We supply vacuum components to builders of coating, drying and laboratory plant. They need an air-operated right-angle shut-off valve, nominal size 100, to stand between chamber and pump and shut by itself when air or power fails.

1. Volume 1,500 a year. Aim for a works cost under 600 euros.
2. Both ports are ISO 1609, ISO-K 100: 130 mm outside, 12 mm thick, centring recess 102 mm by 4.5 mm deep. They stand at 90 degrees, each face 108 mm from the other port's axis. Clear bore at least 90 mm.
3. Height above the lower port face at most 380 mm. Apart from the side port, nothing further than 100 mm from the lower port's axis. Mass at most 11 kg. Any mounting position.
4. Inert and mildly reactive gases, 1e-8 mbar to 2 bar absolute, up to 80 °C.
5. Leak rate at most 1e-9 mbar l/s, across the closure and to the outside. Shut, it holds 1.2 bar difference pushing it open and 2 bar pushing it shut. It opens against 1 bar.
6. Plant air is 4.5 to 7 bar gauge through a 6 mm hose. The drive may hold at most 0.4 litre of compressed air. Each stroke within 1 s.
7. Control is 24 V DC through one six-pole M16 x 0.75 socket, IEC 61076-2-106: command on pins 3 (+) and 6, shut signal on 1 and 5, open signal on 2 and 4. The shut signal must drop out before the closure leaks. Position must also be visible by eye.
8. Life one million cycles.
9. Seals in the gas path are renewed with the valve body left in the line and any stored energy kept caught.
10. We turn, mill, grind, press sheet, weld, clean and leak test. Suppliers cover castings, forgings, extrusions, mouldings, springs, bellows, coatings, electronics and pneumatic parts.

**Design reasoning**

**Force to shut, force to open**

The valve must shut without air or power, so the closing force is stored in a spring and air only opens it. A lifting disc on a flat seat suits two ports at a right angle. Necks of 104 mm tube with a 2.5 mm wall give a 99 mm bore, and the sealing ring sits just outside that, at 105 mm. Its area is 8,660 mm², so each bar across the disc is worth 0.87 kN.

The stem has to cross from air into vacuum. A sliding seal would carry air in on the stem at every stroke, which I can't accept at 1e-9 mbar l/s over a million cycles. A bellows has no sliding joint. An edge-welded one would be shorter, but it has a seam at every inner and outer edge, and the cost aim rules it out. I take a formed stainless bellows, 110 mm outside and 86 mm inside, with 21 folds. Its four plies of 0.16 mm are thin for life and numerous enough not to squirm under 1 bar. At an estimated 14.5 N/mm and 132.5 mm free length, it is stretched 11.5 mm when shut and compressed 26.5 mm when open.

The lift is 38 mm. The opening around the seat is then π x 99 x 38 = 11,800 mm², against 7,700 mm² of port. To clear the side port completely, the disc would have to rise 104 mm. At the same ratio of stroke to length, the bellows would grow from 144 mm to about 390 mm, which alone breaks the height limit. So the open disc stays partly in front of the side port, and the loss of conductance stays open.

The spring is 8.5 mm wire, 79 mm outside, with 9 active coils and 250 mm free length, at about 16.9 N/mm. Shut, it is 154 mm long and gives 16.9 x 96 = 1.62 kN. Open, it gives 16.9 x 134 = 2.26 kN. Placed above the piston, this spring would put the lid's underside about 400 mm above the lower port face, over the limit before any indicator is added. Inside the bellows it costs no height and has 3.5 mm of room all round.

With vacuum over the disc and 1.2 bar absolute under it, the spring's 1.62 kN loses 0.17 kN to the stretched bellows and gains 0.75 kN from the air inside it, which acts on its 98 mm mean diameter. The pressure lifts with 1.04 kN, which leaves 1.16 kN on the seat. I estimate that the ring needs 1 kN to be squeezed down to metal contact.

Opening is hardest at full lift under vacuum: spring 2.26, compressed bellows 0.38, air inside the bellows 0.75 and weight 0.02 make 3.42 kN (rounded). A 100 mm cylinder on a 20 mm stem gives 7,540 mm² x 0.45 MPa = 3.39 kN at the lowest air pressure, which is too little. A 125 mm cylinder sweeps 454 cm³, over the 0.4 litre allowed. A 105 mm bore gives 3.76 kN and sweeps 317 cm³.

**A tight body without carving it from solid**

Everything that sees the gas is 316-grade stainless steel or FKM. Turning the 140 mm shell from bar would start with 19 kg to leave less than 1.4 kg. A casting with 2.5 mm walls risks pores at this leak rate. I use faced tube and turned rings, welded without filler from inside or with full penetration.

A neck mitred straight onto the shell would put the weld in the sharp corner between them. Instead, a sheet saddle is pressed with a pulled collar, so the neck meets it on a flat, round edge. The saddle is welded flush into a 115 by 107 mm window. Drawing the collar from the shell itself would save that seam, but it needs tooling inside the tube, and our presses work sheet.

Welding pulls the rings out of true. The seat and top flange are therefore finish-turned afterwards in one set-up, and the port faces are turned on the welded body too. The disc's face and dovetail groove are turned after the stem is welded in. The groove is 3.1 mm deep for a 4 mm ring, so metal contact stops the squeeze at 22%. Two small holes vent the corners behind the ring.

**A drive that lifts out as one piece**

The bonnet plate, stem guide, piston and lid work in air, so they are 6061 aluminium. The bonnet plate alone in steel would add about 2 kg and take the valve to about 11.9 kg, over the limit. Two PTFE-lined bushes guide the stem, with centres 47 mm apart. A sleeve on the stem meets the guide at 38 mm of lift, so the piston never strikes the lid.

Four M8 screws hold the drive to the body. When they are undone, the piston lands on the bonnet after 1.5 mm and keeps the spring caught. The drive then lifts out with bellows and disc, and both FKM rings are accessible.

The barrel needs screw lobes and a flat pad for the pilot valve. At 1,500 a year, one extruded 6063 section gives both, and machining is left for the bore, ends and holes. The bought 3/2 pilot valve bolts to the pad and feeds the cylinder through a short 3 mm passage, with no hose between them to fill.

A red pin on the stem rises into a clear polycarbonate hood and works two small switches on an upright board. The upper switch is pressed 1 mm when shut and makes at 0.5 mm. On a 35-degree ramp it opens after 0.5 / 0.70 = 0.7 mm of lift, and the ring leaves the seat at 0.9 mm. The indicator base slides on its screws to set this. Base and hood are moulded, because the volume carries the tools and the hood needs a threaded socket. The switches, contact insert, seals, bushes, fittings and screws are also bought.

**Order of assembly**

The body is welded, turned and leak tested. Stem, disc, bellows and bellows plate become one stainless unit, which is tested and washed before the stop sleeve goes on. The spring follows, then the bonnet with its guide and bushes. A press holds the spring down while the piston, washer and nut are fitted. Pin, barrel and lid go on next, then the disc ring. The drive is lowered onto the bonnet ring and screwed down. Indicator, pilot valve and cable come last, and the shut switch is set.

**Check against the brief**

- Cost: not costed; parts and hours must be priced before release. Tube body, formed bellows, extruded barrel and bought pilot valve serve it.
- Ports: met, with a 99 mm bore in both necks. The open disc stands partly in front of the side one, as described below, with 33.5 mm of its height free.
- Room and mass: met at 344.5 mm high, 89 mm from the axis and 9.82 kg. Weight changes the forces by only 0.02 kN, so any position is possible.
- Gas, pressure range and 80 °C: to be tested. Leak rate: to be tested.
- 1.2 bar pushing open: the disc stays shut. The worst case is 2 bar absolute below and 0.8 above, which leaves only 0.56 kN. The ring then seals short of its metal stop, at an estimated 15% squeeze, so tightness there is to be tested. If it fails, spring and cylinder must grow.
- 2 bar pushing shut: met. Gas and bellows air add 0.98 kN to the 1.45 kN of spring and bellows, well over the ring's 1 kN.
- Opening against 1 bar: met. It takes 2.3 kN of the 3.76 kN available.
- Full lift at 4.5 bar: 0.34 kN is left for seal friction and spring scatter. This is thin and to be tested. Friction usually takes a tenth, 0.38 kN, so the bore must grow: 110 mm gives 4.14 kN and sweeps 349 cm³.
- Compressed air in the drive: met at about 0.34 litre, or 0.37 with the 110 mm bore. Stroke time: to be tested. Shutting by itself: the spring does it, with at least 0.56 kN on the seat, if the pilot valve is normally closed.
- Control: met for the socket and 24 V. Which pin does what depends on the board's tracks and is to be tested. Visible position: met. Shut signal gone before the closure leaks: to be tested. It drops out 0.2 mm of lift before the ring leaves the seat, when the ring's squeeze is down to 5%, and it depends on careful setting. If the ring leaks sooner, 0.8 mm of press opens the contact at 0.43 mm, with 12% left.
- One million cycles: to be tested, after a fatigue sum for bellows and spring.
- Service: met for both gas-path rings. The spring follows the bonnet screws for 1.5 mm, so they are undone evenly. Changing the bellows or stem seal is harder, because the spring has no cage and must be let down in a press or on a threaded rod. That rod isn't in the model yet and must be, if the buyer counts the bellows as a seal.

The brief sets no conductance, but this is the main weakness. At full lift the disc's face is 92 mm above the lower port face, while the side bore runs from 58.5 to 157.5 mm, so disc and bellows stand before two thirds of its height. I estimate 205 l/s, to be tested. Customers who pump at low pressure should be told. The buyer must be asked if that will do and if the 90 mm must stay clear through the valve; more lift needs more height.

design.py (build123d, millimetres) builds the pieces and their assembly, and ends with product, the parts list, where each made piece names the folder of its shop programs. Its other words: bodies: what moves as one, the first standing still; joins: how the copies of a body hold; joints: a tree, each at 0 in the pose drawn; after: joints that move first; stops: copies that meet at the end of a range; followers: pushed along until they touch; springs: their two ends; cables: drawn only; order: each copy with the way it comes from, and how far; show: about six seconds of the product at work; stands: false if it is held, hung or bolted down; mounted: what a wall, door or bench holds; along: threaded on before the wire is fixed; yearly: how many are made in a year; spec: the ratings, loads, sizes and flows of such a product; harnesses: wires and cables with their ends, holds and runs, cut to length. Part 1 of 2:

FILE: design.py
"""Electropneumatic right-angle vacuum valve, DN 100 ISO-K, bellows sealed. Air opens it, a spring shuts it; it stands shut."""
from math import cos, pi, radians, sin, tan

from build123d import *


STROKE = 38
OVERTRAVEL = 1.5  # with the drive out of the body, the piston lands on the bonnet so far past shut
EDGE = 0.5  # chamfer on machined edges
WELD_PLAY = 0.2  # on the diameter of a weld socket
PRESS = 0.07  # interference of the press fits
DRAFT = 1
TAP_DRILL = {3: 2.5, 5: 4.2, 6: 5, 8: 6.8}
PITCH = {3: 0.5, 5: 0.8, 6: 1, 7: 1, 8: 1.25, 12: 1.75}
CLEAR = {3: 3.4, 6: 6.6, 8: 9}
KEY_PLAY = 0.1  # across the flats of a hexagon socket

# Port flanges: ISO 1609, ISO-K 100
PORT_REACH = 108
FLANGE_D, FLANGE_T = 130, 12
CENTRING_D, CENTRING_DEPTH = 102, 4.5
CLAW_D, CLAW_DEPTH = 125, 2
RIM_GROOVE_R, RIM_GROOVE_Z = 1.5, 5
NECK_Z = 7  # from the flange face to the neck's end

# Body
WALL = 2.5
NECK_D, SHELL_D = 104, 140
BORE, SHELL_BORE = NECK_D - 2 * WALL, SHELL_D - 2 * WALL
COLLAR_REACH, COLLAR_BLEND = 77, 5
WINDOW_W, WINDOW_H = 107, 115  # the collar is pulled from sheet and welded flush into this window of the shell
FLOOR_Z, FLOOR_ROUND = 44, 3
FLOOR_T, SEAT_D, SEAT_H = 5, 119, 10  # the seat stands clear of the welds
SOCKET_DEPTH = 2
TOP_Z, TOP_T, BONNET_D = 201, 11, 178
SEAT_Z, SHELL_Z = FLOOR_Z + SEAT_H, FLOOR_Z + FLOOR_ROUND
SHELL_H = TOP_Z + SOCKET_DEPTH - SHELL_Z
LOWER_NECK_L, SIDE_NECK_L = FLOOR_Z + SOCKET_DEPTH - NECK_Z, PORT_REACH - NECK_Z - COLLAR_REACH
TOP_BORE, TOP_CONE, GLAND_D, GLAND_DEPTH = 130, 3, 143.6, 2.7
PLATE_SEAT_D, PLATE_RIM_T = 148, 3
NOTCH_W, NOTCH_DEPTH = 4, 2.5
BONNET_PCD = 160

# Disc, bellows and spring
DISC_D, DISC_RIM_T = 115, 6
LIP_T, LIP_GAP, LIP_DEPTH = 1, 1.5, 3  # thin weld lips for the bellows
CUFF_BORE, CUFF_PILOT_H = 106.4, 0.5  # a step on each lip centres the bellows' cuff
DISC_T = DISC_RIM_T + LIP_GAP + LIP_T
DISC_RING, BONNET_RING = (100, 4), (134, 3.5)  # O-rings of 70 Shore: bore and cord; 1 kN brings the disc to its metal stop
SEAL_D = sum(DISC_RING) + 1  # the ring is stretched onto its groove's inner flank
DOVETAIL_W, DOVETAIL_DEPTH, DOVETAIL_ANGLE, DOVETAIL_ROUND, GROOVE_VENT_D = 6.8, 3.1, 60, 0.3, 1
SPRING_BOSS_D, SPRING_BOSS_H = 60, 5
DISC_H = DISC_T + SPRING_BOSS_H
BELLOWS_D, BELLOWS_L, BELLOWS_FOLDS = 110, 144, 21
BELLOWS_BORE, BELLOWS_PLY, BELLOWS_PLIES, BELLOWS_FREE = 86, 0.16, 4, 132.5  # thin plies for life, enough of them not to squirm under 1 bar
BELLOWS_Z = SEAT_Z + DISC_T
PLATE_Z, BONNET_Z = BELLOWS_Z + BELLOWS_L, TOP_Z + TOP_T
PLATE_H = BONNET_Z - PLATE_Z
SPRING_D, SPRING_WIRE, SPRING_COILS, SPRING_FREE = 79, 8.5, 9, 250  # 1.62 kN shut, 2.26 kN open
SPRING_SEAT_W, SPRING_SEAT_DEPTH = 10, 5
SPRING_MEAN_D = SPRING_D - SPRING_WIRE
SPRING_Z = BELLOWS_Z + CUFF_PILOT_H
SPRING_L = BONNET_Z + SPRING_SEAT_DEPTH - SPRING_Z

# Air drive
BONNET_T = 15
CYLINDER_D, SPIGOT_H, LID_SPIGOT_H = 105, 6, 1.5  # 335 cm3 of air when open
SPIGOT_D = CYLINDER_D - 0.1
SCREW, HEAD_BORE, HEAD_DEPTH = 8, 14, 8.5
BARREL_SCREW, BARREL_HEAD_BORE, BARREL_HEAD_DEPTH = 6, 11, 6.5  # under the lid
BARREL_GROOVE_Z, BARREL_GROOVE_W = 1.8, 2.8
STEM_GLAND_D, STEM_GLAND_Z, STEM_GLAND_W, STEM_HOLE = 24.2, 14.5, 3.3, 20.3
VENT_FROM, VENT_TO, VENT_DEPTH = 36, 78, 2  # groove from the bellows' inside to the notch
BARREL_D, BARREL_H, LID_T = 115, 61, 17
LOBE_PCD, LOBE_R, LOBE_BLEND = 120, 8, 4.5
PAD_W, PAD_REACH, PAD_ROUND = 40, 67.5, 3
LEAD_IN, LEAD_IN_L = 0.6, 1.5  # where a seal passes
LOBE_THREAD, LOBE_DRILL = 16, 20
SMALL_SCREW, SMALL_THREAD, SMALL_DRILL = 3, 8, 10
AIR_D, AIR_Z, AIR_SEAT_D, AIR_SEAT_DEPTH = 3, 12.5, 7, 1.1
AIR_SLOPE, AIR_L = 20, 18  # the passage falls to the room under the piston
LID_HOLE, LID_CLEAR = 24, 8.4
POCKET_W, POCKET_L, POCKET_DEPTH, POCKET_ROUND = 28, 10, 12.5, 3.5  # room for the board
BARREL_Z = BONNET_Z + BONNET_T
LID_Z = BARREL_Z + BARREL_H
GUIDE_D, GUIDE_L, GUIDE_BORE, GUIDE_SPIGOT_D, GUIDE_SPIGOT_L = 36, 62, 21, 30, 12
BUSH_D, BUSH_L = 23, 15
GUIDE_Z = BONNET_Z - GUIDE_L
GUIDE_H = GUIDE_L + GUIDE_SPIGOT_L
SLEEVE_Z = BELLOWS_Z + SPRING_BOSS_H
SLEEVE_L = GUIDE_Z - STROKE - SLEEVE_Z
PISTON_Z, PISTON_D, PISTON_T, PISTON_WEB, NUT_ROOM_D = 235.5, 104.4, 12, 5.5, 32
LIP_SEAL_D, LIP_SEAL_Z, LIP_SEAL_W = 95, 1.5, 5  # groove's root, place and width
BAND_D, BAND_Z, BAND_W = 102, 8, 2.5
PISTON_HOLE, PISTON_GLAND_D, PISTON_GLAND_Z, PISTON_GLAND_W = 12.1, 14.3, 1.5, 2.1
PISTON_HUB_D, PISTON_HUB_H = 40, PISTON_Z - OVERTRAVEL - BARREL_Z - SPIGOT_H
PISTON_SEAT_L = PISTON_HUB_H + PISTON_WEB
STEM_D, STEM_PLAY, STEM_THREAD = 20, 0.04, 12
FOOT_D, FOOT_L, STEM_TIP = 21, 30, 21
BEAD_ROOM_D, BEAD_ROOM_H = 32, 5.5  # in the stop sleeve, for the stem's 4 mm fillet weld
STEM_KEY, STEM_KEY_DEPTH = 6, 6  # hexagon socket in the tip
STEM_Z = SEAT_Z + DISC_H - SOCKET_DEPTH
STEM_L = PISTON_Z - PISTON_HUB_H - STEM_Z
WASHER_T = 2.5
BARREL_RING, STEM_RING, PISTON_RING, PORT_RING, FITTING_RING = (102, 2), (20, 2.5), (12, 1.5), (4, 1.5), (7, 1)

# Position indicator
BASE_W, BASE_H, BASE_ROUND, BASE_WALL, BASE_ROOF = 47, 13, 4.5, 2.5, 3
BASE_PITCH, BASE_HEAD_BORE, BASE_HEAD_DEPTH = BASE_W - 2 * BASE_ROUND, 6.2, 4
BASE_CLEAR = 3.6  # the base slides on its screws to set the shut signal
BASE_HOLE, BREATHER_D, BREATHER_AT = 11, 4.5, (-18, 10.5)
BASE_Z = LID_Z + LID_T
HOOD_W, HOOD_FRONT, HOOD_BACK, HOOD_H, HOOD_KNEE, HOOD_RIDGE = 25, -16, 14, 27.5, 12, -4
HOOD_WALL, HOOD_SUNK = 2, 1
HOOD_Z = BASE_Z + BASE_H - HOOD_SUNK
BOSS_D, BOSS_Y, BOSS_HOLE = 6.4, -12.5, 2.4
REAR_BOSS_Y, REAR_BOSS_H, REAR_HOLE_DEPTH = 15.5, 12, 8.3  # under the socket
RIB_X, RIB_T = 5, 1.5  # the ribs that back the board
BOARD_W, BOARD_H, BOARD_T, BOARD_Y, BOARD_Z = 19, 48.5, 1.6, 10, 293.5
WIRE_PADS, WIRE_HOLE = [(7.5, 8.2), (7.5, 4)], 0.85  # below the base, where the iron reaches them
SWITCH_L, SWITCH_W, SWITCH_H, PLUNGER_D, PLUNGER_L, PLUNGER_ROUND = 7.5, 3, 4.8, 2, 4, 0.9
SHUT_SWITCH_Z, OPEN_SWITCH_Z = 299.5, 296
SWITCH_TRAVEL, SHUT_PRESS, OPEN_PRESS = 2, 1, 1.2  # all that a plunger can do, and what the cams press; the contact makes at 0.5
CAM_D, PIN_D, CAM_ANGLE, FOOT_LAND, HEAD_LAND = 8.4, 5, 35, 1.5, 0.5
PIN_THREAD, PIN_FOOT, PIN_SHANK, PIN_TAP, PIN_DRILL = 5, 13, 3, 15, 18
PIN_KEY, PIN_KEY_DEPTH = 2.5, 2.5  # hexagon socket in the head
PIN_Z = STEM_Z + STEM_L + STEM_TIP
PLUNGER_Y = CAM_D / 2 - OPEN_PRESS
CAM_RAMP = (CAM_D - PIN_D) / 2 / tan(radians(CAM_ANGLE))
CAM_FOOT = OPEN_SWITCH_Z - STROKE + FOOT_LAND - PIN_Z
# Shut, the upper plunger's dome stands on the head's ramp: its contact opens at 0.7 of lift, before the disc's ring leaves the seat at 0.9.
CAM_HEAD = (SHUT_SWITCH_Z - PIN_Z + PLUNGER_D / 2 - PLUNGER_ROUND * (1 - tan(radians(CAM_ANGLE / 2)))
            + (OPEN_PRESS - SHUT_PRESS) / tan(radians(CAM_ANGLE)))
PIN_H = round(CAM_HEAD + HEAD_LAND + CAM_RAMP, 1)
CABLE_D, ARCH_W = 4.2, 3.6
CABLE_Z, ARCH_Y = BASE_Z + CABLE_D / 2, (BASE_WALL - BASE_W) / 2

# Control socket: M16 x 0.75, IEC 61076-2-106, six pins as in DIN 45322
SOCKET_Z, SOCKET_END, SOCKET_D = 333.5, 33.5, 17
SOCKET_THREAD, SOCKET_PITCH, SOCKET_THREAD_L = 16, 0.75, 5.5
SOCKET_RIB_D, SOCKET_RIB_Y, SOCKET_RIB_W = 20, 23, 1.5
SOCKET_BORE, SOCKET_DEEP, SOCKET_KEY_W, SOCKET_THROAT = 13.8, 9, 2.2, 11.5
INSERT_D, INSERT_T = 13.4, 3
CONTACT_D, CONTACT_PCD, CONTACT_L, TAIL_D, CONTACT_HOLE = 1.5, 7, 7.5, 1, 1.2
INSERT_Y = SOCKET_END - SOCKET_DEEP - INSERT_T

# Pilot valve; heights from its lower end
PILOT_W, PILOT_T, PILOT_H, PILOT_CAP, PILOT_Z = 29, 14.5, 71, 5.5, 229.5
PILOT_Y = -PAD_REACH - PILOT_T / 2
PILOT_SCREWS = [(-10.5, 35), (10.5, 28.5)]
PILOT_PORT, PILOT_PORT_DEPTH = 7, 5  # M7 ports
PLUG_HEIGHTS, FITTING_Z, SILENCER_Z = (27.5, 45), 36, 49.5
HEAD_X, HEAD_L, HEAD_T, HEAD_H = -16, 12.5, 10, 15.5
BUTTON_D, BUTTON_Z, BUTTON_TRAVEL, GUARD_D, GUARD_H = 4.5, 79, 1.5, 7, 2
COIL_L, COIL_H, COIL_SOCKET_X = 16, 23.5, -1
NUT_Z, NUT_H = PILOT_H + COIL_H + 1.5, 9.5
PLUG_AXIS, PLUG_L = 4.5, 24.5

UP = (Align.CENTER, Align.CENTER, Align.MIN)
DOWN = (Align.CENTER, Align.CENTER, Align.MAX)


def on_circle(pcd, count=4, start=45):
    return [(pcd / 2 * cos(radians(start + 360 * k / count)), pcd / 2 * sin(radians(start + 360 * k / count))) for k in range(count)]


BONNET_HOLES, LOBES = on_circle(BONNET_PCD), on_circle(LOBE_PCD)
BARREL_HOLES, LID_HOLES = LOBES[0::2], LOBES[1::2]
CONTACT_PLACES = [*on_circle(CONTACT_PCD, 6, -30)[:5], (0, 0)]
GROOVE_VENTS = [(0, (SEAL_D + DOVETAIL_W) / 2), (0, -(SEAL_D - DOVETAIL_W) / 2)]
BASE_HOLES = [(x * BASE_PITCH / 2, y * BASE_PITCH / 2) for x, y in ((1, 1), (-1, 1), (-1, -1), (1, -1))]


def half_section(*corners):
    """Sketch to revolve about Z, from corners (diameter, z) or (diameter, z, chamfer)."""
    with BuildSketch() as section:
        Polygon(*[(d / 2, z) for d, z, *_ in corners], align=None)
        for d, z, size in (corner for corner in corners if len(corner) == 3):
            chamfer(section.vertices().sort_by_distance((d / 2, z, 0))[0], size)
    return Plane.XZ * section.face()


def tapped_hole(size, thread, drilled):
    """A blind tapped hole down from z = 0, ending in the drill's point."""
    core = TAP_DRILL[size]
    with BuildPart() as hole:
        revolve(half_section((0, 0), (size, 0), (size, -thread), (core, -thread), (core, -drilled), (0, -drilled - core / 2 / tan(radians(70)))))
    return hole.part


def hexagon_socket(key, depth):
    """A socket for a hexagon key, down from z = 0, over the point of its pilot drill."""
    with BuildPart() as socket:
        with BuildSketch():
            RegularPolygon((key + KEY_PLAY) / 2, 6, major_radius=False)
        extrude(amount=-depth)
        revolve(half_section((0, 0), (key, 0), (key, -depth - EDGE), (0, -depth - EDGE - key / 2 / tan(radians(70)))))
    return socket.part


def tube(outside, bore, length):
    with BuildPart() as piece:
        with BuildSketch():
            Circle(outside / 2)
            Circle(bore / 2, mode=Mode.SUBTRACT)
        extrude(amount=length)
    return piece.part


def make_port_flange():
    """ISO-K 100: sealing face at z = 0, centring recess, claw recess behind, groove for a collar's retaining ring."""
    back, socket = FLANGE_T - CLAW_DEPTH, NECK_D + WELD_PLAY
    with BuildPart() as flange:
        revolve(half_section((CENTRING_D, 0, EDGE), (FLANGE_D, 0, EDGE), (FLANGE_D, FLANGE_T, EDGE), (CLAW_D, FLANGE_T), (CLAW_D, back),
                             (socket, back), (socket, NECK_Z), (BORE, NECK_Z), (BORE, CENTRING_DEPTH), (CENTRING_D, CENTRING_DEPTH)))
        with Locations((0, 0, RIM_GROOVE_Z)):
            Torus(FLANGE_D / 2, RIM_GROOVE_R, mode=Mode.SUBTRACT)
    return flange.part


def make_lower_neck():
    return tube(NECK_D, BORE, LOWER_NECK_L)


def make_side_neck():
    return tube(NECK_D, BORE, SIDE_NECK_L)


def make_floor():
    """The top of its raised ring is the valve seat, which is turned after welding, in one set-up with the top flange."""
    socket, spigot = NECK_D + WELD_PLAY, SHELL_BORE - WELD_PLAY
    with BuildPart() as floor:
        revolve(half_section((socket, 0), (SHELL_D, 0), (SHELL_D, FLOOR_ROUND), (spigot, FLOOR_ROUND), (spigot, FLOOR_T, EDGE), (SEAT_D, FLOOR_T),
                             (SEAT_D, SEAT_H, EDGE), (BORE, SEAT_H, EDGE), (BORE, SOCKET_DEPTH), (socket, SOCKET_DEPTH)))
        fillet(floor.edges().filter_by(GeomType.CIRCLE).group_by(Axis.Z)[0].sort_by(SortBy.RADIUS)[-1], WALL)
    return floor.part


def window():
    """The oval that the shell and its collar share, on the foot of the blend."""
    with BuildSketch() as oval:
        SlotOverall(WINDOW_H, WINDOW_W, rotation=90)
    return Plane.XZ * oval.face()


def make_shell():
    with BuildPart() as shell:
        add(tube(SHELL_D, SHELL_BORE, SHELL_H))
        extrude(Pos(0, 0, PORT_REACH - SHELL_Z) * window(), SHELL_D, mode=Mode.SUBTRACT)
    return shell.part


def branched(run_d, branch_d, blend, reach=COLLAR_REACH):
    """An upright cylinder with the side branch blended into it."""
    with BuildPart() as solid:
        Cylinder(run_d / 2, SHELL_H, rotation=(0, 0, 90))
        with BuildSketch(Plane((0, 0, 0), x_dir=(0, 0, -1), z_dir=(0, -1, 0))):
            Circle(branch_d / 2)
        extrude(amount=reach)
        fillet(solid.edges().filter_by(GeomType.BSPLINE), blend)
    return solid.part


def make_collar():
    with BuildPart() as collar:
        add(branched(SHELL_D, NECK_D, COLLAR_BLEND))
        add(branched(SHELL_BORE, BORE, COLLAR_BLEND + WALL), mode=Mode.SUBTRACT)
        extrude(window(), SHELL_D, mode=Mode.INTERSECT)
    return collar.part


def make_top_flange():
    """A cone leads the disc out of the shell. The O-ring groove's inner wall stays under the bellows plate, so that it traps no gas."""
    socket, ledge, inner = SHELL_D + WELD_PLAY, TOP_T - PLATE_RIM_T, BONNET_RING[0]
    with BuildPart() as flange:
        revolve(half_section((socket, 0), (BONNET_D, 0, EDGE), (BONNET_D, TOP_T, EDGE), (PLATE_SEAT_D, TOP_T, EDGE), (PLATE_SEAT_D, ledge),
                             (GLAND_D, ledge, 0.2), (GLAND_D, ledge - GLAND_DEPTH), (inner, ledge - GLAND_DEPTH), (inner, ledge - 0.2, 0.2),
                             (TOP_BORE, ledge - 0.2, EDGE), (TOP_BORE, SOCKET_DEPTH + TOP_CONE), (SHELL_BORE, SOCKET_DEPTH), (socket, SOCKET_DEPTH)))
        with Locations(*BONNET_HOLES):
            Hole(SCREW / 2)
        with Locations((0, -BONNET_D / 2, TOP_T)):  # vent and leak-test notch
            Box(NOTCH_W, BONNET_D - GLAND_D, NOTCH_DEPTH, align=DOWN, mode=Mode.SUBTRACT)
    return flange.part


def make_disc():
    """Its face and dovetail groove are turned true to the stem, once that is welded in on the air side."""
    root, socket, pilot = BELLOWS_D - 2 * LIP_DEPTH, FOOT_D + WELD_PLAY, CUFF_BORE - WELD_PLAY
    mouth, step = DOVETAIL_W - 2 * DOVETAIL_DEPTH / tan(radians(DOVETAIL_ANGLE)), DISC_T + CUFF_PILOT_H
    with BuildPart() as disc:
        revolve(half_section((0, 0), (DISC_D, 0, EDGE), (DISC_D, DISC_RIM_T, 2 * EDGE), (root, DISC_RIM_T), (root, DISC_T - LIP_T),
                             (BELLOWS_D, DISC_T - LIP_T), (BELLOWS_D, DISC_T), (pilot, DISC_T), (pilot, step), (SPRING_BOSS_D, step),
                             (SPRING_BOSS_D, DISC_H, EDGE), (socket, DISC_H), (socket, DISC_H - SOCKET_DEPTH), (0, DISC_H - SOCKET_DEPTH)))
        revolve(half_section((SEAL_D - mouth, 0), (SEAL_D + mouth, 0), (SEAL_D + DOVETAIL_W, DOVETAIL_DEPTH),
                             (SEAL_D - DOVETAIL_W, DOVETAIL_DEPTH)), mode=Mode.SUBTRACT)
        fillet(disc.edges(Select.LAST).filter_by(GeomType.CIRCLE), DOVETAIL_ROUND)
        with Locations(*GROOVE_VENTS):  # one into each corner behind the ring
            Cylinder(GROOVE_VENT_D / 2, DOVETAIL_DEPTH - DOVETAIL_ROUND, align=UP, mode=Mode.SUBTRACT)
    return disc.part


def make_bellows():
    """A cuff at each end is welded to the lip of the disc or the bellows plate."""
    with BuildPart() as bellows:
        add(tube(BELLOWS_D, CUFF_BORE, BELLOWS_L))
        with Locations((0, 0, CUFF_PILOT_H)):
            add(tube(BELLOWS_D, BELLOWS_BORE, BELLOWS_L - 2 * CUFF_PILOT_H))  # the envelope of its folds
    return bellows.part


def make_bellows_plate():
    """Its rim centres it in the top flange, and its flat underside closes the bonnet O-ring's groove."""
    root, face, rim, pilot = BELLOWS_D - 2 * LIP_DEPTH, PLATE_H - PLATE_RIM_T, PLATE_SEAT_D - 0.2, CUFF_BORE - WELD_PLAY
    with BuildPart() as plate:
        revolve(half_section((BELLOWS_BORE, -CUFF_PILOT_H), (pilot, -CUFF_PILOT_H), (pilot, 0), (BELLOWS_D, 0), (BELLOWS_D, LIP_T), (root, LIP_T),
                             (root, face), (rim, face, EDGE), (rim, PLATE_H, EDGE), (BELLOWS_BORE, PLATE_H, EDGE)))
    return plate.part


def make_closing_spring():
    return tube(SPRING_D, SPRING_D - 2 * SPRING_WIRE, SPRING_L)  # the envelope of its coils


def make_stem():
    """Its foot stands in the disc and carries the stop sleeve. A key in the tip holds it against the piston nut.
    The indicator pin's thread also takes a jacking rod, on which the spring is let down to change the bellows."""
    foot, shaft, top = FOOT_D + PRESS, STEM_D - STEM_PLAY, STEM_L + STEM_TIP
    with BuildPart() as stem:
        revolve(half_section((0, 0), (foot, 0, EDGE), (foot, FOOT_L - LEAD_IN_L), (shaft, FOOT_L), (shaft, STEM_L - LEAD_IN_L),
                             (shaft - 2 * LEAD_IN, STEM_L), (STEM_THREAD, STEM_L), (STEM_THREAD, top, 1), (0, top)))
        with Locations((0, 0, top)):
            add(tapped_hole(PIN_THREAD, PIN_TAP, PIN_DRILL), mode=Mode.SUBTRACT)
            add(hexagon_socket(STEM_KEY, STEM_KEY_DEPTH), mode=Mode.SUBTRACT)
    return stem.part


def make_stop_sleeve():
    with BuildPart() as sleeve:
        revolve(half_section((BEAD_ROOM_D, 0), (GUIDE_D, 0, EDGE), (GUIDE_D, SLEEVE_L, EDGE), (FOOT_D, SLEEVE_L, EDGE),
                             (FOOT_D, BEAD_ROOM_H, EDGE), (BEAD_ROOM_D, BEAD_ROOM_H)))
    return sleeve.part


def make_stem_guide():
    """Each bush is pressed from its own end against a shoulder; the upper one lies below the spigot, whose fit would close it."""
    spigot, way, upper = GUIDE_SPIGOT_D + PRESS, BUSH_D + 2 * EDGE, GUIDE_L - BUSH_L
    with BuildPart() as guide:
        revolve(half_section((BUSH_D, 0, EDGE), (GUIDE_D, 0, EDGE), (GUIDE_D, GUIDE_L), (spigot, GUIDE_L), (spigot, GUIDE_H, EDGE),
                             (way, GUIDE_H), (way, GUIDE_L + LEAD_IN_L), (BUSH_D, GUIDE_L), (BUSH_D, upper), (GUIDE_BORE, upper),
                             (GUIDE_BORE, BUSH_L), (BUSH_D, BUSH_L)))
    return guide.part


def make_bonnet_plate():
    top = BONNET_T + SPIGOT_H
    with BuildPart() as plate:
        revolve(half_section((GUIDE_SPIGOT_D, 0, EDGE), (BONNET_D, 0, EDGE), (BONNET_D, BONNET_T, EDGE), (SPIGOT_D, BONNET_T), (SPIGOT_D, top, EDGE),
                             (STEM_HOLE, top), (STEM_HOLE, GUIDE_SPIGOT_L + EDGE), (GUIDE_SPIGOT_D, GUIDE_SPIGOT_L + EDGE)))
        for z, *groove in ((BONNET_T + BARREL_GROOVE_Z, CYLINDER_D, BARREL_RING[0], BARREL_GROOVE_W),
                           (STEM_GLAND_Z, STEM_GLAND_D, STEM_D, STEM_GLAND_W),
                           (0, SPRING_MEAN_D + SPRING_SEAT_W, SPRING_MEAN_D - SPRING_SEAT_W, SPRING_SEAT_DEPTH)):
            with Locations((0, 0, z)):
                add(tube(*groove), mode=Mode.SUBTRACT)
        with Locations(Plane.XY.offset(BONNET_T)), Locations(*BONNET_HOLES):
            CounterBoreHole(CLEAR[SCREW] / 2, HEAD_BORE / 2, HEAD_DEPTH)
        with Locations(*BARREL_HOLES):
            Hole(BARREL_SCREW / 2)
        with BuildSketch():
            SlotCenterPoint((0, -(VENT_FROM + VENT_TO) / 2), (0, -VENT_TO), NOTCH_W)
        extrude(amount=VENT_DEPTH, mode=Mode.SUBTRACT)
    return plate.part


def lobed_outline(pad=False, blend=LOBE_BLEND):
    """The section of barrel and lid; the barrel has a pad for the pilot valve."""
    with BuildSketch() as outline:
        Circle(BARREL_D / 2)
        with Locations(*LOBES):
            Circle(LOBE_R)
        if pad:
            with Locations((0, -PAD_REACH / 2)):
                RectangleRounded(PAD_W, PAD_REACH, PAD_ROUND)
        fillet([v for v in outline.vertices() if abs(Vector(v).length - BARREL_D / 2) < 0.01 and abs(v.Y) > 1], blend)
    return outline.face()


def make_barrel():
    """It is screwed down from above, so it lifts off the piston and its seal while the spring stays caught."""
    with BuildPart() as barrel:
        extrude(lobed_outline(pad=True), BARREL_H)
        revolve(half_section((0, 0), (CYLINDER_D + 2 * LEAD_IN, 0), (CYLINDER_D, LEAD_IN_L), (CYLINDER_D, BARREL_H), (0, BARREL_H)), mode=Mode.SUBTRACT)
        with Locations(Plane.XY.offset(BARREL_H)):
            with Locations(*LID_HOLES):
                add(tapped_hole(SCREW, LOBE_THREAD, LOBE_DRILL), mode=Mode.SUBTRACT)
            with Locations(*BARREL_HOLES):
                CounterBoreHole(CLEAR[BARREL_SCREW] / 2, BARREL_HEAD_BORE / 2, BARREL_HEAD_DEPTH)
        with Locations(Plane.XZ.offset(PAD_REACH)):
            with Locations(*[(x, PILOT_Z - BARREL_Z + z) for x, z in PILOT_SCREWS]):
                add(tapped_hole(SMALL_SCREW, SMALL_THREAD, SMALL_DRILL), mode=Mode.SUBTRACT)
            with Locations((0, AIR_Z)):
                Hole(AIR_SEAT_D / 2, AIR_SEAT_DEPTH)
            with Locations(Location((0, AIR_Z, -AIR_SEAT_DEPTH), (-AIR_SLOPE, 0, 0))):
                Hole(AIR_D / 2, AIR_L)
    return barrel.part


def board_pocket():
    with BuildSketch() as pocket:
        with Locations((0, BOARD_Y + BOARD_T + 2 - POCKET_L / 2)):
            RectangleRounded(POCKET_W, POCKET_L, POCKET_ROUND)
    return pocket.face()


def make_lid():
    with BuildPart() as lid:
        extrude(lobed_outline(), LID_T)
        Cylinder(SPIGOT_D / 2, LID_SPIGOT_H, align=DOWN)  # centres the switches on the stem
        chamfer(lid.edges().group_by(Axis.Z)[-1] + lid.edges().group_by(Axis.Z)[0], EDGE)
        Hole(LID_HOLE / 2)
        extrude(Pos(0, 0, LID_T) * board_pocket(), -POCKET_DEPTH, mode=Mode.SUBTRACT)
        with Locations(Plane.XY.offset(LID_T)):
            with Locations(*LID_HOLES):
                CounterBoreHole(LID_CLEAR / 2, HEAD_BORE / 2, HEAD_DEPTH)
            with Locations(*BASE_HOLES):
                add(tapped_hole(SMALL_SCREW, SMALL_THREAD, SMALL_DRILL), mode=Mode.SUBTRACT)
    return lid.part


def make_piston():
    """Its hub sits on the whole of the stem's shoulder; the inner O-ring lies in a groove above."""
    with BuildPart() as piston:
        revolve(half_section((PISTON_HOLE, -PISTON_HUB_H, 0.2), (PISTON_HUB_D, -PISTON_HUB_H, EDGE), (PISTON_HUB_D, 0), (PISTON_D, 0, EDGE),
                             (PISTON_D, PISTON_T, EDGE), (NUT_ROOM_D, PISTON_T, EDGE), (NUT_ROOM_D, PISTON_WEB), (PISTON_HOLE, PISTON_WEB)))
        for z, *groove in ((LIP_SEAL_Z, CYLINDER_D, LIP_SEAL_D, LIP_SEAL_W), (BAND_Z, CYLINDER_D, BAND_D, BAND_W),
                           (PISTON_GLAND_Z, PISTON_GLAND_D, STEM_THREAD, PISTON_GLAND_W)):
            with Locations((0, 0, z)):
                add(tube(*groove), mode=Mode.SUBTRACT)
    return piston.part


def make_indicator_pin():
    """Its head presses the upper switch when the valve is shut, its foot the lower one when it is open. The cone on top leads the plungers on."""
    with BuildPart() as pin:
        revolve(half_section((0, -PIN_FOOT), (PIN_THREAD, -PIN_FOOT, EDGE), (PIN_THREAD, 0), (CAM_D, 0), (CAM_D, CAM_FOOT),
                             (PIN_D, CAM_FOOT + CAM_RAMP), (PIN_D, CAM_HEAD - CAM_RAMP), (CAM_D, CAM_HEAD), (CAM_D, PIN_H - CAM_RAMP),
                             (PIN_D, PIN_H), (0, PIN_H)))
        with Locations((0, 0, PIN_H)):
            add(hexagon_socket(PIN_KEY, PIN_KEY_DEPTH), mode=Mode.SUBTRACT)
    return pin.part


def board_slot():
    with BuildSketch() as slot:
        with Locations((0, BOARD_Y + BOARD_T / 2)):
            Rectangle(BOARD_W + 0.4, BOARD_T + 0.3)
    return slot.face()


def base_room():
    """The hollow under the base: it leaves a post in each corner, two ribs behind the board, and an arch that clamps the cable on the lid."""
    with BuildPart() as room:
        with BuildSketch() as hollow:
            Rectangle(BASE_W - 2 * BASE_WALL, BASE_W - 2 * BASE_WALL)
            with Locations(*BASE_HOLES):
                Circle(BASE_ROUND, mode=Mode.SUBTRACT)
            fillet(hollow.vertices().filter_by(lambda v: max(abs(v.X), abs(v.Y)) > BASE_PITCH / 2 + 1), 1)
            with Locations((RIB_X, BOARD_Y + 1), (-RIB_X, BOARD_Y + 1)):
                Rectangle(RIB_T, BASE_W, align=(Align.CENTER, Align.MIN), mode=Mode.SUBTRACT)
        extrude(amount=BASE_H - BASE_ROOF, taper=DRAFT)
        fillet(room.edges().group_by(Axis.Z)[-1], EDGE)
        extrude(board_slot(), BASE_H - BASE_ROOF)
        with BuildSketch(Plane.XZ.offset(BASE_W / 2)):
            with Locations((0, CABLE_Z - BASE_Z)):
                Circle(ARCH_W / 2)
                Rectangle(ARCH_W, CABLE_Z - BASE_Z, align=(Align.CENTER, Align.MAX))
        extrude(amount=-2 * BASE_WALL)
    return room.part


def make_indicator_base():
    with BuildPart() as base:
        with BuildSketch():
            RectangleRounded(BASE_W, BASE_W, BASE_ROUND)
        extrude(amount=BASE_H, taper=DRAFT)
        fillet(base.edges().group_by(Axis.Z)[-1], EDGE)
        add(base_room(), mode=Mode.SUBTRACT)
        with BuildSketch(Plane.XY.offset(BASE_H)):  # seat for the hood
            with Locations((0, (HOOD_FRONT + HOOD_BACK) / 2)):
                Rectangle(HOOD_W + 0.3, HOOD_BACK - HOOD_FRONT + 0.3)
            SlotCenterPoint((0, HOOD_BACK), (0, REAR_BOSS_Y), BOSS_D + 0.3)
        extrude(amount=-HOOD_SUNK, mode=Mode.SUBTRACT)
        with BuildSketch(Plane.XY.offset(BASE_H - BASE_ROOF)):  # ways for pin, switches and board, and the cylinder's breather
            Circle(BASE_HOLE / 2)
            Rectangle(SWITCH_L + 1, BOARD_Y, align=(Align.CENTER, Align.MIN))
            add(board_slot())
            with Locations(BREATHER_AT):
                Circle(BREATHER_D / 2)
            with Locations((0, BOSS_Y), (0, REAR_BOSS_Y)):
                Circle(CLEAR[SMALL_SCREW] / 2)
        extrude(amount=BASE_ROOF, mode=Mode.SUBTRACT)
        for d, z, depth in ((BASE_CLEAR, 0, BASE_H), (BASE_HEAD_BORE, BASE_H - BASE_HEAD_DEPTH, BASE_HEAD_DEPTH)):
            with Locations(*[(x, y, z) for x, y in BASE_HOLES]):
                Cone(d / 2, d / 2 + depth * tan(radians(DRAFT)), depth, align=UP, mode=Mode.SUBTRACT)
    return base.part


def hood_room():
    """The hollow of the hood, open below, with the front boss left standing, and the holes of both screws."""
    lean, inset = tan(radians(DRAFT)), HOOD_WALL * tan(radians(22))
    front, back, roof = HOOD_FRONT + HOOD_WALL, HOOD_BACK - HOOD_WALL + 0.1, HOOD_H - HOOD_WALL
    with BuildPart() as room:
        with BuildSketch():
            with Locations((0, (front + back) / 2)):
                Rectangle(HOOD_W - 2 * HOOD_WALL, back - front)
        extrude(amount=roof, taper=DRAFT)
        with BuildSketch(Plane.YZ):
            Polygon((front, HOOD_KNEE - inset), (HOOD_RIDGE + inset, roof), (front, roof), align=None)
        extrude(amount=HOOD_W, both=True, mode=Mode.SUBTRACT)
        fillet(room.edges().filter_by(lambda edge: edge.center().Z > 1), EDGE)
        with BuildSketch():
            SlotCenterPoint((0, HOOD_FRONT), (0, BOSS_Y), BOSS_D)
        extrude(amount=roof, taper=-DRAFT, mode=Mode.SUBTRACT)
        for y, depth in ((BOSS_Y, roof), (REAR_BOSS_Y, REAR_HOLE_DEPTH)):
            with Locations((0, y)):
                Cone(BOSS_HOLE / 2, BOSS_HOLE / 2 - depth * lean / 2, depth, align=UP)
    return room.part


def socket_neck():
    """The outside of the socket, along z: two ribs and the threaded nose."""
    nose, flank = SOCKET_END - SOCKET_THREAD_L, 0.3
    ribs = [corner for z in (SOCKET_RIB_Y, nose - SOCKET_RIB_W) for corner in
            ((SOCKET_D, z), (SOCKET_RIB_D, z + flank), (SOCKET_RIB_D, z + SOCKET_RIB_W - flank), (SOCKET_D, z + SOCKET_RIB_W))]
    with BuildPart() as neck:
        revolve(half_section((0, BOARD_Y), (SOCKET_D, BOARD_Y), *ribs, (SOCKET_THREAD, nose), (SOCKET_THREAD, SOCKET_END), (0, SOCKET_END)))
    return neck.part


def socket_room():
    """The bore of the socket, less the key that lets the plug in one way only. Its floor is the shoulder that takes the plug's push on the insert."""
    length, throat, lean = SOCKET_END - INSERT_Y, INSERT_Y - BOARD_Y, tan(radians(0.6 * DRAFT))
    with BuildPart() as room:
        with Locations(Location((0, INSERT_Y, SOCKET_Z - HOOD_Z), (-90, 0, 0))):
            Cone(SOCKET_BORE / 2 - length * lean, SOCKET_BORE / 2, length, align=UP)
            Cone(SOCKET_THROAT / 2 - throat * lean, SOCKET_THROAT / 2, throat, align=DOWN)
            with Locations((0, SOCKET_BORE / 2)):  # key
                Cone(SOCKET_KEY_W / 2, SOCKET_KEY_W / 2 - length * lean, length, align=UP, mode=Mode.SUBTRACT)
    return room.part


def make_hood():
    """Clear cover through which the pin is seen; the control plug's nut screws onto its socket."""
    with BuildPart() as hood:
        with BuildSketch(Plane.YZ) as side:
            Polygon((HOOD_FRONT, -2), (HOOD_BACK, -2), (HOOD_BACK, HOOD_H), (HOOD_RIDGE, HOOD_H), (HOOD_FRONT, HOOD_KNEE), align=None)
            fillet(side.vertices().filter_by(lambda v: v.Y > 0), HOOD_WALL)
        extrude(amount=HOOD_W / 2, both=True, taper=DRAFT)
        fillet(hood.edges().group_by(Axis.X)[0] + hood.edges().group_by(Axis.X)[-1], 1)
        split(bisect_by=Plane.XY)
        with Locations(Location((0, 0, SOCKET_Z - HOOD_Z), (-90, 0, 0))):
            add(socket_neck())
        with BuildSketch():
            SlotCenterPoint((0, HOOD_BACK), (0, REAR_BOSS_Y), BOSS_D)
        extrude(amount=REAR_BOSS_H)
        add([hood_room(), socket_room()], mode=Mode.SUBTRACT)
    return hood.part


def make_board():
    with BuildPart() as board:
        with BuildSketch():
            Rectangle(BOARD_W, BOARD_H, align=(Align.CENTER, Align.MIN))
            with Locations((0, SOCKET_Z - BOARD_Z)), Locations(*CONTACT_PLACES):
                Circle(CONTACT_HOLE / 2, mode=Mode.SUBTRACT)
            with Locations(*WIRE_PADS):
                Circle(WIRE_HOLE / 2, mode=Mode.SUBTRACT)
        extrude(amount=BOARD_T)
    return board.part


# Bought parts


def make_contact_insert():
    """z = 0 sits on the socket's shoulder; the board is soldered against the steps of the pins' tails."""
    stand_off = INSERT_Y - BOARD_Y - BOARD_T
    with BuildPart() as insert:
        Cylinder(INSERT_D / 2, INSERT_T, align=DOWN)
        with Locations((0, -SOCKET_BORE / 2)):
            Hole(SOCKET_KEY_W / 2 + 0.1)
        with Locations(*[(x, y, stand_off) for x, y in CONTACT_PLACES]):
            Cylinder(CONTACT_D / 2, stand_off + INSERT_T + CONTACT_L, align=DOWN)
            Cylinder(TAIL_D / 2, BOARD_T + 0.8, align=UP)
        fillet(insert.edges().group_by(Axis.Z)[0], EDGE)
    return insert.part


def make_limit_switch():
    with BuildPart() as switch:
        Box(SWITCH_L, SWITCH_W, SWITCH_H, align=UP)
        with Locations((0, 0, SWITCH_H)):
            Hole(PLUNGER_D / 2 + 0.05, PLUNGER_L)
    return switch.part


def make_switch_plunger():
    """z = 0 is its domed tip."""
    with BuildPart() as plunger:
        Cylinder(PLUNGER_D / 2, PLUNGER_L, align=DOWN)
        fillet(plunger.edges().sort_by(Axis.Z)[-1], PLUNGER_ROUND)
    return plunger.part


def make_pilot_valve():
    left, right = Plane.YZ.offset(-PILOT_W / 2).reverse(), Plane.YZ.offset(PILOT_W / 2)
    with BuildPart() as valve:
        for z, height in ((0, PILOT_CAP), (PILOT_CAP, PILOT_H - 2 * PILOT_CAP), (PILOT_H - PILOT_CAP, PILOT_CAP)):
            with Locations((0, 0, z)):  # spool housing between two end caps
                block = Box(PILOT_W, PILOT_T, height, align=UP, mode=Mode.PRIVATE)
            add(block.solid().chamfer(0.4, None, block.edges()))
        for z in (3.5, PILOT_H - 3.5):  # the caps' screw lugs
            with Locations(Location((-PILOT_W / 2 - 2.5, 0, z), (0, -90, 0))):
                Box(7, 10.5, 4, align=DOWN)
                add(Pos(0, 0, -1) * tube(5.4, 4.4, 1), mode=Mode.SUBTRACT)
                Hole(1, 1.5)
        with Locations((HEAD_X + HEAD_L / 2, 0, PILOT_H)):
            Box(HEAD_L, HEAD_T, HEAD_H, align=UP)
        with Locations((HEAD_X, 0, PILOT_H + HEAD_H)):  # catches of the terminal box
            with Locations((0, -2.5), (0, 2.5), *[(x, side * HEAD_T / 2) for x in (6, 9.5) for side in (1, -1)]):
                Box(2, 2, 2, align=DOWN, mode=Mode.SUBTRACT)
        with Locations((PILOT_W / 2 - 3.5, -HEAD_T / 2 - 1.1, PILOT_H)):  # the solenoid's retaining pin
            Cylinder(1, 3)
        with BuildSketch(*[Plane.XZ.offset(y) for y in (HEAD_T / 2, -HEAD_T / 2 - 1)]):  # arched cheeks beside the coil
            with Locations((HEAD_X + HEAD_L + 6, PILOT_H)):
                Ellipse(7, 2.5)
        extrude(amount=1)
        with Locations(Location((HEAD_X, 0, BUTTON_Z), (0, -90, 0))):
            Cylinder(GUARD_D / 2, GUARD_H, align=UP)
            Hole(BUTTON_D / 2 + 0.05, 4)
        with Locations(*[Location((-PILOT_W / 2, 0, z), (0, -90, 0)) for z in PLUG_HEIGHTS],
                       *[Location((PILOT_W / 2, 0, z), (0, 90, 0)) for z in (FITTING_Z, SILENCER_Z)]):
            Hole(PILOT_PORT / 2, PILOT_PORT_DEPTH + 2)
        with Locations(Plane.XZ), Locations(*PILOT_SCREWS):
            Hole(CLEAR[SMALL_SCREW] / 2)
        with Locations(Location((0, PILOT_T / 2, BARREL_Z + AIR_Z - PILOT_Z), (-90, 0, 0))):  # outlet to the cylinder
            Hole(AIR_D / 2, PILOT_T / 2)
    return valve.part


def make_pilot_solenoid():
    with BuildPart() as solenoid:
        with BuildSketch(), Locations((HEAD_X + HEAD_L + COIL_L / 2, 0)):
            RectangleRounded(COIL_L, HEAD_T, 0.5)
        extrude(amount=HEAD_H + 2)
        with BuildSketch(Plane.XY.offset(HEAD_H)), Locations((HEAD_X + 13.5, 0)):  # terminal box
            RectangleRounded(28, HEAD_T + 0.4, 1.5)
        extrude(amount=COIL_H - HEAD_H)
        fillet(solenoid.edges().group_by(Axis.Z)[-1], 0.8)
        with Locations((COIL_SOCKET_X, 0, COIL_H)):  # M8 socket, IEC 61076-2-104
            Cylinder(4, 7, align=UP)
        with Locations((HEAD_X + 3, 0, COIL_H)):  # the box's screw
            Cylinder(1.8, 0.6, align=UP)
    return solenoid.part


def make_override_button():
    with BuildPart() as button:
        revolve(half_section((0, -2.5), (BUTTON_D, -2.5), (BUTTON_D, GUARD_H + EDGE, 0.3), (0, GUARD_H + EDGE)))
    return button.part


def make_plug_nut():
    with BuildPart() as nut:
        revolve(half_section((8, 0), (9.6, 0, EDGE), (9.6, NUT_H, EDGE), (8, NUT_H)))
        with Locations((0, 0, NUT_H / 6), (0, 0, 5 * NUT_H / 6)), PolarLocations(5, 16):  # grip flutes either side of a plain band
            Cylinder(0.45, NUT_H / 3, mode=Mode.SUBTRACT)
    return nut.part


def make_coil_plug():
    """Moulded angled M8 plug; z = 0 is the top of its nut."""
    with BuildPart() as plug:
        revolve(half_section((0, -4), (8, -4), (8, 0), (9.6, 0), (9.6, 2 * PLUG_AXIS), (0, 2 * PLUG_AXIS)))
        fillet(plug.edges().filter_by(GeomType.CIRCLE).sort_by(Axis.Z)[-1], 2)
        with Locations(Location((0, 0, PLUG_AXIS), (0, -90, 0))):
            Cone(4.4, 3.4, PLUG_L, align=UP)
            with Locations(*[(0, 0, PLUG_L - 3 * k) for k in (1, 2, 3)]):  # strain-relief grooves
                add(tube(9, 6.2, 0.8), mode=Mode.SUBTRACT)
    return plug.part


def make_blanking_plug():
    with BuildPart() as plug:
        revolve(half_section((0, -PILOT_PORT_DEPTH), (PILOT_PORT, -PILOT_PORT_DEPTH), (PILOT_PORT, 0), (9.5, 0), (9.5, 2, EDGE), (0, 2)))
        with BuildSketch(Plane.XY.offset(2)):
            RegularPolygon(1.5, 6, major_radius=False)
        extrude(amount=-3, mode=Mode.SUBTRACT)
    return plug.part


def make_air_fitting():
    """Takes a 6 mm hose, ISO 14743."""
    with BuildPart() as fitting:
        revolve(half_section((4, -PILOT_PORT_DEPTH), (PILOT_PORT, -PILOT_PORT_DEPTH), (PILOT_PORT, 0.75), (9.8, 0.75), (9.8, 0),
                             (11.5, 0), (11.5, 8, EDGE), (8, 8), (8, 5), (6, 5), (6, 1), (4, 1)))
    return fitting.part


def make_release_ring():
    with BuildPart() as ring:
        revolve(half_section((6, 5), (8, 5), (8, 8.7), (11.5, 8.7), (11.5, 11.2, EDGE), (6, 11.2)))
    return ring.part


def make_silencer():
    with BuildPart() as silencer:
        revolve(half_section((4, -PILOT_PORT_DEPTH), (PILOT_PORT, -PILOT_PORT_DEPTH), (PILOT_PORT, 0), (11, 0), (11, 8.5), (0, 8.5), (0, 0), (4, 0)))
        fillet(silencer.edges().sort_by(Axis.Z)[-1], 3)  # the sintered dome
        with BuildSketch():
            RegularPolygon(6, 6, major_radius=False)
        extrude(amount=5)
    return silencer.part


def make_guide_bush():
    return tube(BUSH_D, STEM_D, BUSH_L)


def make_guide_band():
    return tube(CYLINDER_D - 0.1, BAND_D, BAND_W - 0.1)


def make_piston_seal():
    """Lip ring, open toward the air below; its lips are drawn as they stand free."""
    root, bore, high = LIP_SEAL_D, CYLINDER_D, LIP_SEAL_W - 0.4
    with BuildPart() as seal:
        revolve(half_section((root - 0.8, 0.8), (root + 2, 0), ((root + bore) / 2, 2.5), (bore - 2, 0), (bore + 0.8, 0.8), (bore - 0.8, high), (root, high)))
    return seal.part


def make_o_ring(bore, cord):
    with BuildPart() as ring:
        Torus((bore + cord) / 2, cord / 2)
    return ring.part


def make_cap_screw(size, length):
    """ISO 4762."""
    head, key = {3: (5.5, 2.5), 6: (10, 5), 8: (13, 6)}[size]
    with BuildPart() as screw:
        revolve(half_section((0, -length), (size, -length, size / 12), (size, 0), (head, 0), (head, size, size / 12), (0, size)))
        with BuildSketch(Plane.XY.offset(size)):
            RegularPolygon(key / 2, 6, major_radius=False)
        extrude(amount=-0.55 * size, mode=Mode.SUBTRACT)
    return screw.part


def make_hood_screw():
    with BuildPart() as screw:
        revolve(half_section((0, -9.5), (0.6, -9.5), (2.9, -7.2), (2.9, 0), (5.5, 0), (5.5, 2.4, 0.9), (0, 2.4)))
        with BuildSketch(Plane.XY.offset(2.4)):
            Rectangle(3, 0.7)
            Rectangle(0.7, 3)
        extrude(amount=-1.4, mode=Mode.SUBTRACT)
    return screw.part


def make_piston_washer():
    """ISO 7089."""
    return tube(24, 13, WASHER_T)


def make_piston_nut():
    """ISO 4032."""
    with BuildPart() as nut:
        with BuildSketch():
            RegularPolygon(9, 6, major_radius=False)
        extrude(amount=10.8)
        Hole(STEM_THREAD / 2)
    return nut.part

if __name__ == "__main__":
    flange, bush, switch, plunger = make_port_flange(), make_guide_bush(), make_limit_switch(), make_switch_plunger()
    pilot = Location((0, PILOT_Y, PILOT_Z))
    FRONT, BACK, LEFT, RIGHT, OVER = (90, 0, 0), (-90, 0, 0), (0, -90, 0), (0, 90, 0), (180, 0, 0)
    assembly = Compound(children=[
        Location((0, 0, SHELL_Z)) * make_shell(),  # Shell-1
        Location((0, 0, PORT_REACH)) * make_collar(),  # Collar-1
        Location((0, 0, FLOOR_Z)) * make_floor(),  # Floor-1
        Location((0, 0, NECK_Z)) * make_lower_neck(),  # Lower neck-1
        Location((0, -COLLAR_REACH, PORT_REACH), FRONT) * make_side_neck(),  # Side neck-1
        Location((0, 0, 0)) * flange,  # Port flange-1
        Location((0, -PORT_REACH, PORT_REACH), BACK) * flange,  # Port flange-2
        Location((0, 0, TOP_Z)) * make_top_flange(),  # Top flange-1
        Location((0, 0, SEAT_Z)) * make_disc(),  # Disc-1
        Location((0, 0, SEAT_Z + DOVETAIL_DEPTH / 2)) * make_o_ring(*DISC_RING),  # Disc O-ring-1
        Location((0, 0, BELLOWS_Z)) * make_bellows(),  # Bellows-1
        Location((0, 0, PLATE_Z)) * make_bellows_plate(),  # Bellows plate-1
        Location((0, 0, BONNET_Z - PLATE_RIM_T - GLAND_DEPTH / 2)) * make_o_ring(*BONNET_RING),  # Bonnet O-ring-1
        Location((0, 0, STEM_Z)) * make_stem(),  # Stem-1
        Location((0, 0, SLEEVE_Z)) * make_stop_sleeve(),  # Stop sleeve-1
        Location((0, 0, SPRING_Z)) * make_closing_spring(),  # Closing spring-1
        Location((0, 0, BONNET_Z)) * make_bonnet_plate(),  # Bonnet plate-1
        *[Location((x, y, BARREL_Z - HEAD_DEPTH)) * make_cap_screw(SCREW, 16) for x, y in BONNET_HOLES],  # Bonnet screw
        Location((0, 0, GUIDE_Z)) * make_stem_guide(),  # Stem guide-1
        *[Location((0, 0, GUIDE_Z + z)) * bush for z in (GUIDE_L - BUSH_L, 0)],  # Guide bush
        Location((0, 0, BONNET_Z + STEM_GLAND_Z + STEM_GLAND_W / 2)) * make_o_ring(*STEM_RING),  # Stem O-ring-1
        Location((0, 0, BARREL_Z + BARREL_GROOVE_Z + BARREL_GROOVE_W / 2)) * make_o_ring(*BARREL_RING),  # Barrel O-ring-1
        Location((0, 0, BARREL_Z)) * make_barrel(),  # Barrel-1
        *[Location((x, y, LID_Z - BARREL_HEAD_DEPTH)) * make_cap_screw(BARREL_SCREW, 65) for x, y in BARREL_HOLES],  # Barrel screw
        Location((0, 0, PISTON_Z)) * make_piston(),  # Piston-1
        Location((0, 0, PISTON_Z + LIP_SEAL_Z + 0.4)) * make_piston_seal(),  # Piston seal-1
        Location((0, 0, PISTON_Z + BAND_Z)) * make_guide_band(),  # Guide band-1
        Location((0, 0, PISTON_Z + PISTON_GLAND_Z + PISTON_GLAND_W / 2)) * make_o_ring(*PISTON_RING),  # Piston O-ring-1
        Location((0, 0, PISTON_Z + PISTON_WEB)) * make_piston_washer(),  # Piston washer-1
        Location((0, 0, PISTON_Z + PISTON_WEB + WASHER_T)) * make_piston_nut(),  # Piston nut-1
        Location((0, 0, PIN_Z)) * make_indicator_pin(),  # Indicator pin-1
        Location((0, 0, LID_Z)) * make_lid(),  # Lid-1
        *[Location((x, y, BASE_Z - HEAD_DEPTH)) * make_cap_screw(SCREW, 20) for x, y in LID_HOLES],  # Lid screw
        Location((0, 0, BASE_Z)) * make_indicator_base(),  # Indicator base-1
        *[Location((x, y, BASE_Z + BASE_H - BASE_HEAD_DEPTH)) * make_cap_screw(SMALL_SCREW, 16) for x, y in BASE_HOLES],  # Base screw
        Location((0, 0, HOOD_Z)) * make_hood(),  # Hood-1
        *[Location((0, y, BASE_Z + BASE_H - BASE_ROOF), OVER) * make_hood_screw() for y in (BOSS_Y, REAR_BOSS_Y)],  # Hood screw
        Location((0, BOARD_Y + BOARD_T, BOARD_Z), FRONT) * make_board(),  # Board-1
        Location((0, INSERT_Y, SOCKET_Z), FRONT) * make_contact_insert(),  # Contact insert-1
        *[Location((0, BOARD_Y, z), FRONT) * switch for z in (SHUT_SWITCH_Z, OPEN_SWITCH_Z)],  # Limit switch
        Location((0, PLUNGER_Y + SHUT_PRESS, SHUT_SWITCH_Z), FRONT) * plunger,  # Switch plunger-1
        Location((0, PLUNGER_Y, OPEN_SWITCH_Z), FRONT) * plunger,  # Switch plunger-2
        Location((0, AIR_SEAT_DEPTH / 2 - PAD_REACH, BARREL_Z + AIR_Z), FRONT) * make_o_ring(*PORT_RING),  # Port O-ring-1
        pilot * make_pilot_valve(),  # Pilot valve-1
        pilot * Location((0, 0, PILOT_H)) * make_pilot_solenoid(),  # Pilot solenoid-1
        pilot * Location((HEAD_X, 0, BUTTON_Z), LEFT) * make_override_button(),  # Override button-1
        *[pilot * Location((x, -PILOT_T / 2, z), FRONT) * make_cap_screw(SMALL_SCREW, 20) for x, z in PILOT_SCREWS],  # Pilot screw
        *[pilot * Location((-PILOT_W / 2, 0, z), LEFT) * make_blanking_plug() for z in PLUG_HEIGHTS],  # Blanking plug
        pilot * Location((PILOT_W / 2, 0, FITTING_Z), RIGHT) * make_air_fitting(),  # Air fitting-1
        pilot * Location((PILOT_W / 2 + 0.4, 0, FITTING_Z), RIGHT) * make_o_ring(*FITTING_RING),  # Fitting O-ring-1
        pilot * Location((PILOT_W / 2, 0, FITTING_Z), RIGHT) * make_release_ring(),  # Release ring-1
        pilot * Location((PILOT_W / 2, 0, SILENCER_Z), RIGHT) * make_silencer(),  # Silencer-1
        pilot * Location((COIL_SOCKET_X, 0, NUT_Z)) * make_plug_nut(),  # Plug nut-1
        pilot * Location((COIL_SOCKET_X, 0, NUT_Z + NUT_H)) * make_coil_plug(),  # Coil plug-1
    ])


def made(name, material, finish, **more):
    return {name: {"folder": name.lower().replace(" ", "_"), "material": material, "finish": finish, **more}}


def bought(name, what, material, finish, grams, **more):
    return {name: {"bought": what, "material": material, "finish": finish, "grams": grams, **more}}


def o_ring(name, size, rubber):
    return {name: {"bought": "ORING {}x{}".format(*size), "material": f"rubber {rubber}", "finish": "black rubber"}}


def thread(male, size, start, end, pitch=None):
    return {"male": male, "d": size, "pitch": pitch or PITCH[size], "from": start, "to": end}


def put(copies, way, travel):
    return {"put": copies.split(", ") if isinstance(copies, str) else copies, "from": way, "travel": travel}


def each(name, count):
    return [f"{name}-{k + 1}" for k in range(count)]


STEEL, ALUMINIUM = "stainless steel 316L", "aluminium 6061-T6"
PILOT = "solenoid pilot valve 3/2, flange outlet, 24 V DC 1 W, 8 bar, M8 socket, manual override"
SWITCH = "ultra-miniature limit switch, normally open, 50 V 0.1 A"
FITTING, PLUG = "push-in fitting M7 for 6 mm hose", "angled M8 plug, 3 poles, screw-locked"
PORT_STUD = [thread(True, PILOT_PORT, [0, 0, 0], [0, 0, -PILOT_PORT_DEPTH])]
ABOVE, BELOW, AHEAD, BEHIND = [0, 0, 1], [0, 0, -1], [0, -1, 0], [0, 1, 0]
CLOSING_BAR, OPENING_BAR = 2, 1.2  # rated difference over the shut disc, and under it
NEWTONS_A_BAR = round(0.1 * pi / 4 * SEAL_D ** 2)
LOWER_PORT, SIDE_PORT = [0, 0, FLANGE_T], [0, FLANGE_T - PORT_REACH, PORT_REACH]
PLUG_TAIL = [COIL_SOCKET_X - PLUG_L, PILOT_Y, PILOT_Z + NUT_Z + NUT_H + PLUG_AXIS]

product = {
    "name": "Electropneumatic right-angle vacuum valve, DN 100 ISO-K",
    "yearly": 1500,
    "pieces": {
        **made("Shell", STEEL, "stainless steel"),
        **made("Collar", STEEL, "stainless steel"),
        **made("Floor", STEEL, "stainless steel"),
        **made("Lower neck", STEEL, "stainless steel"),
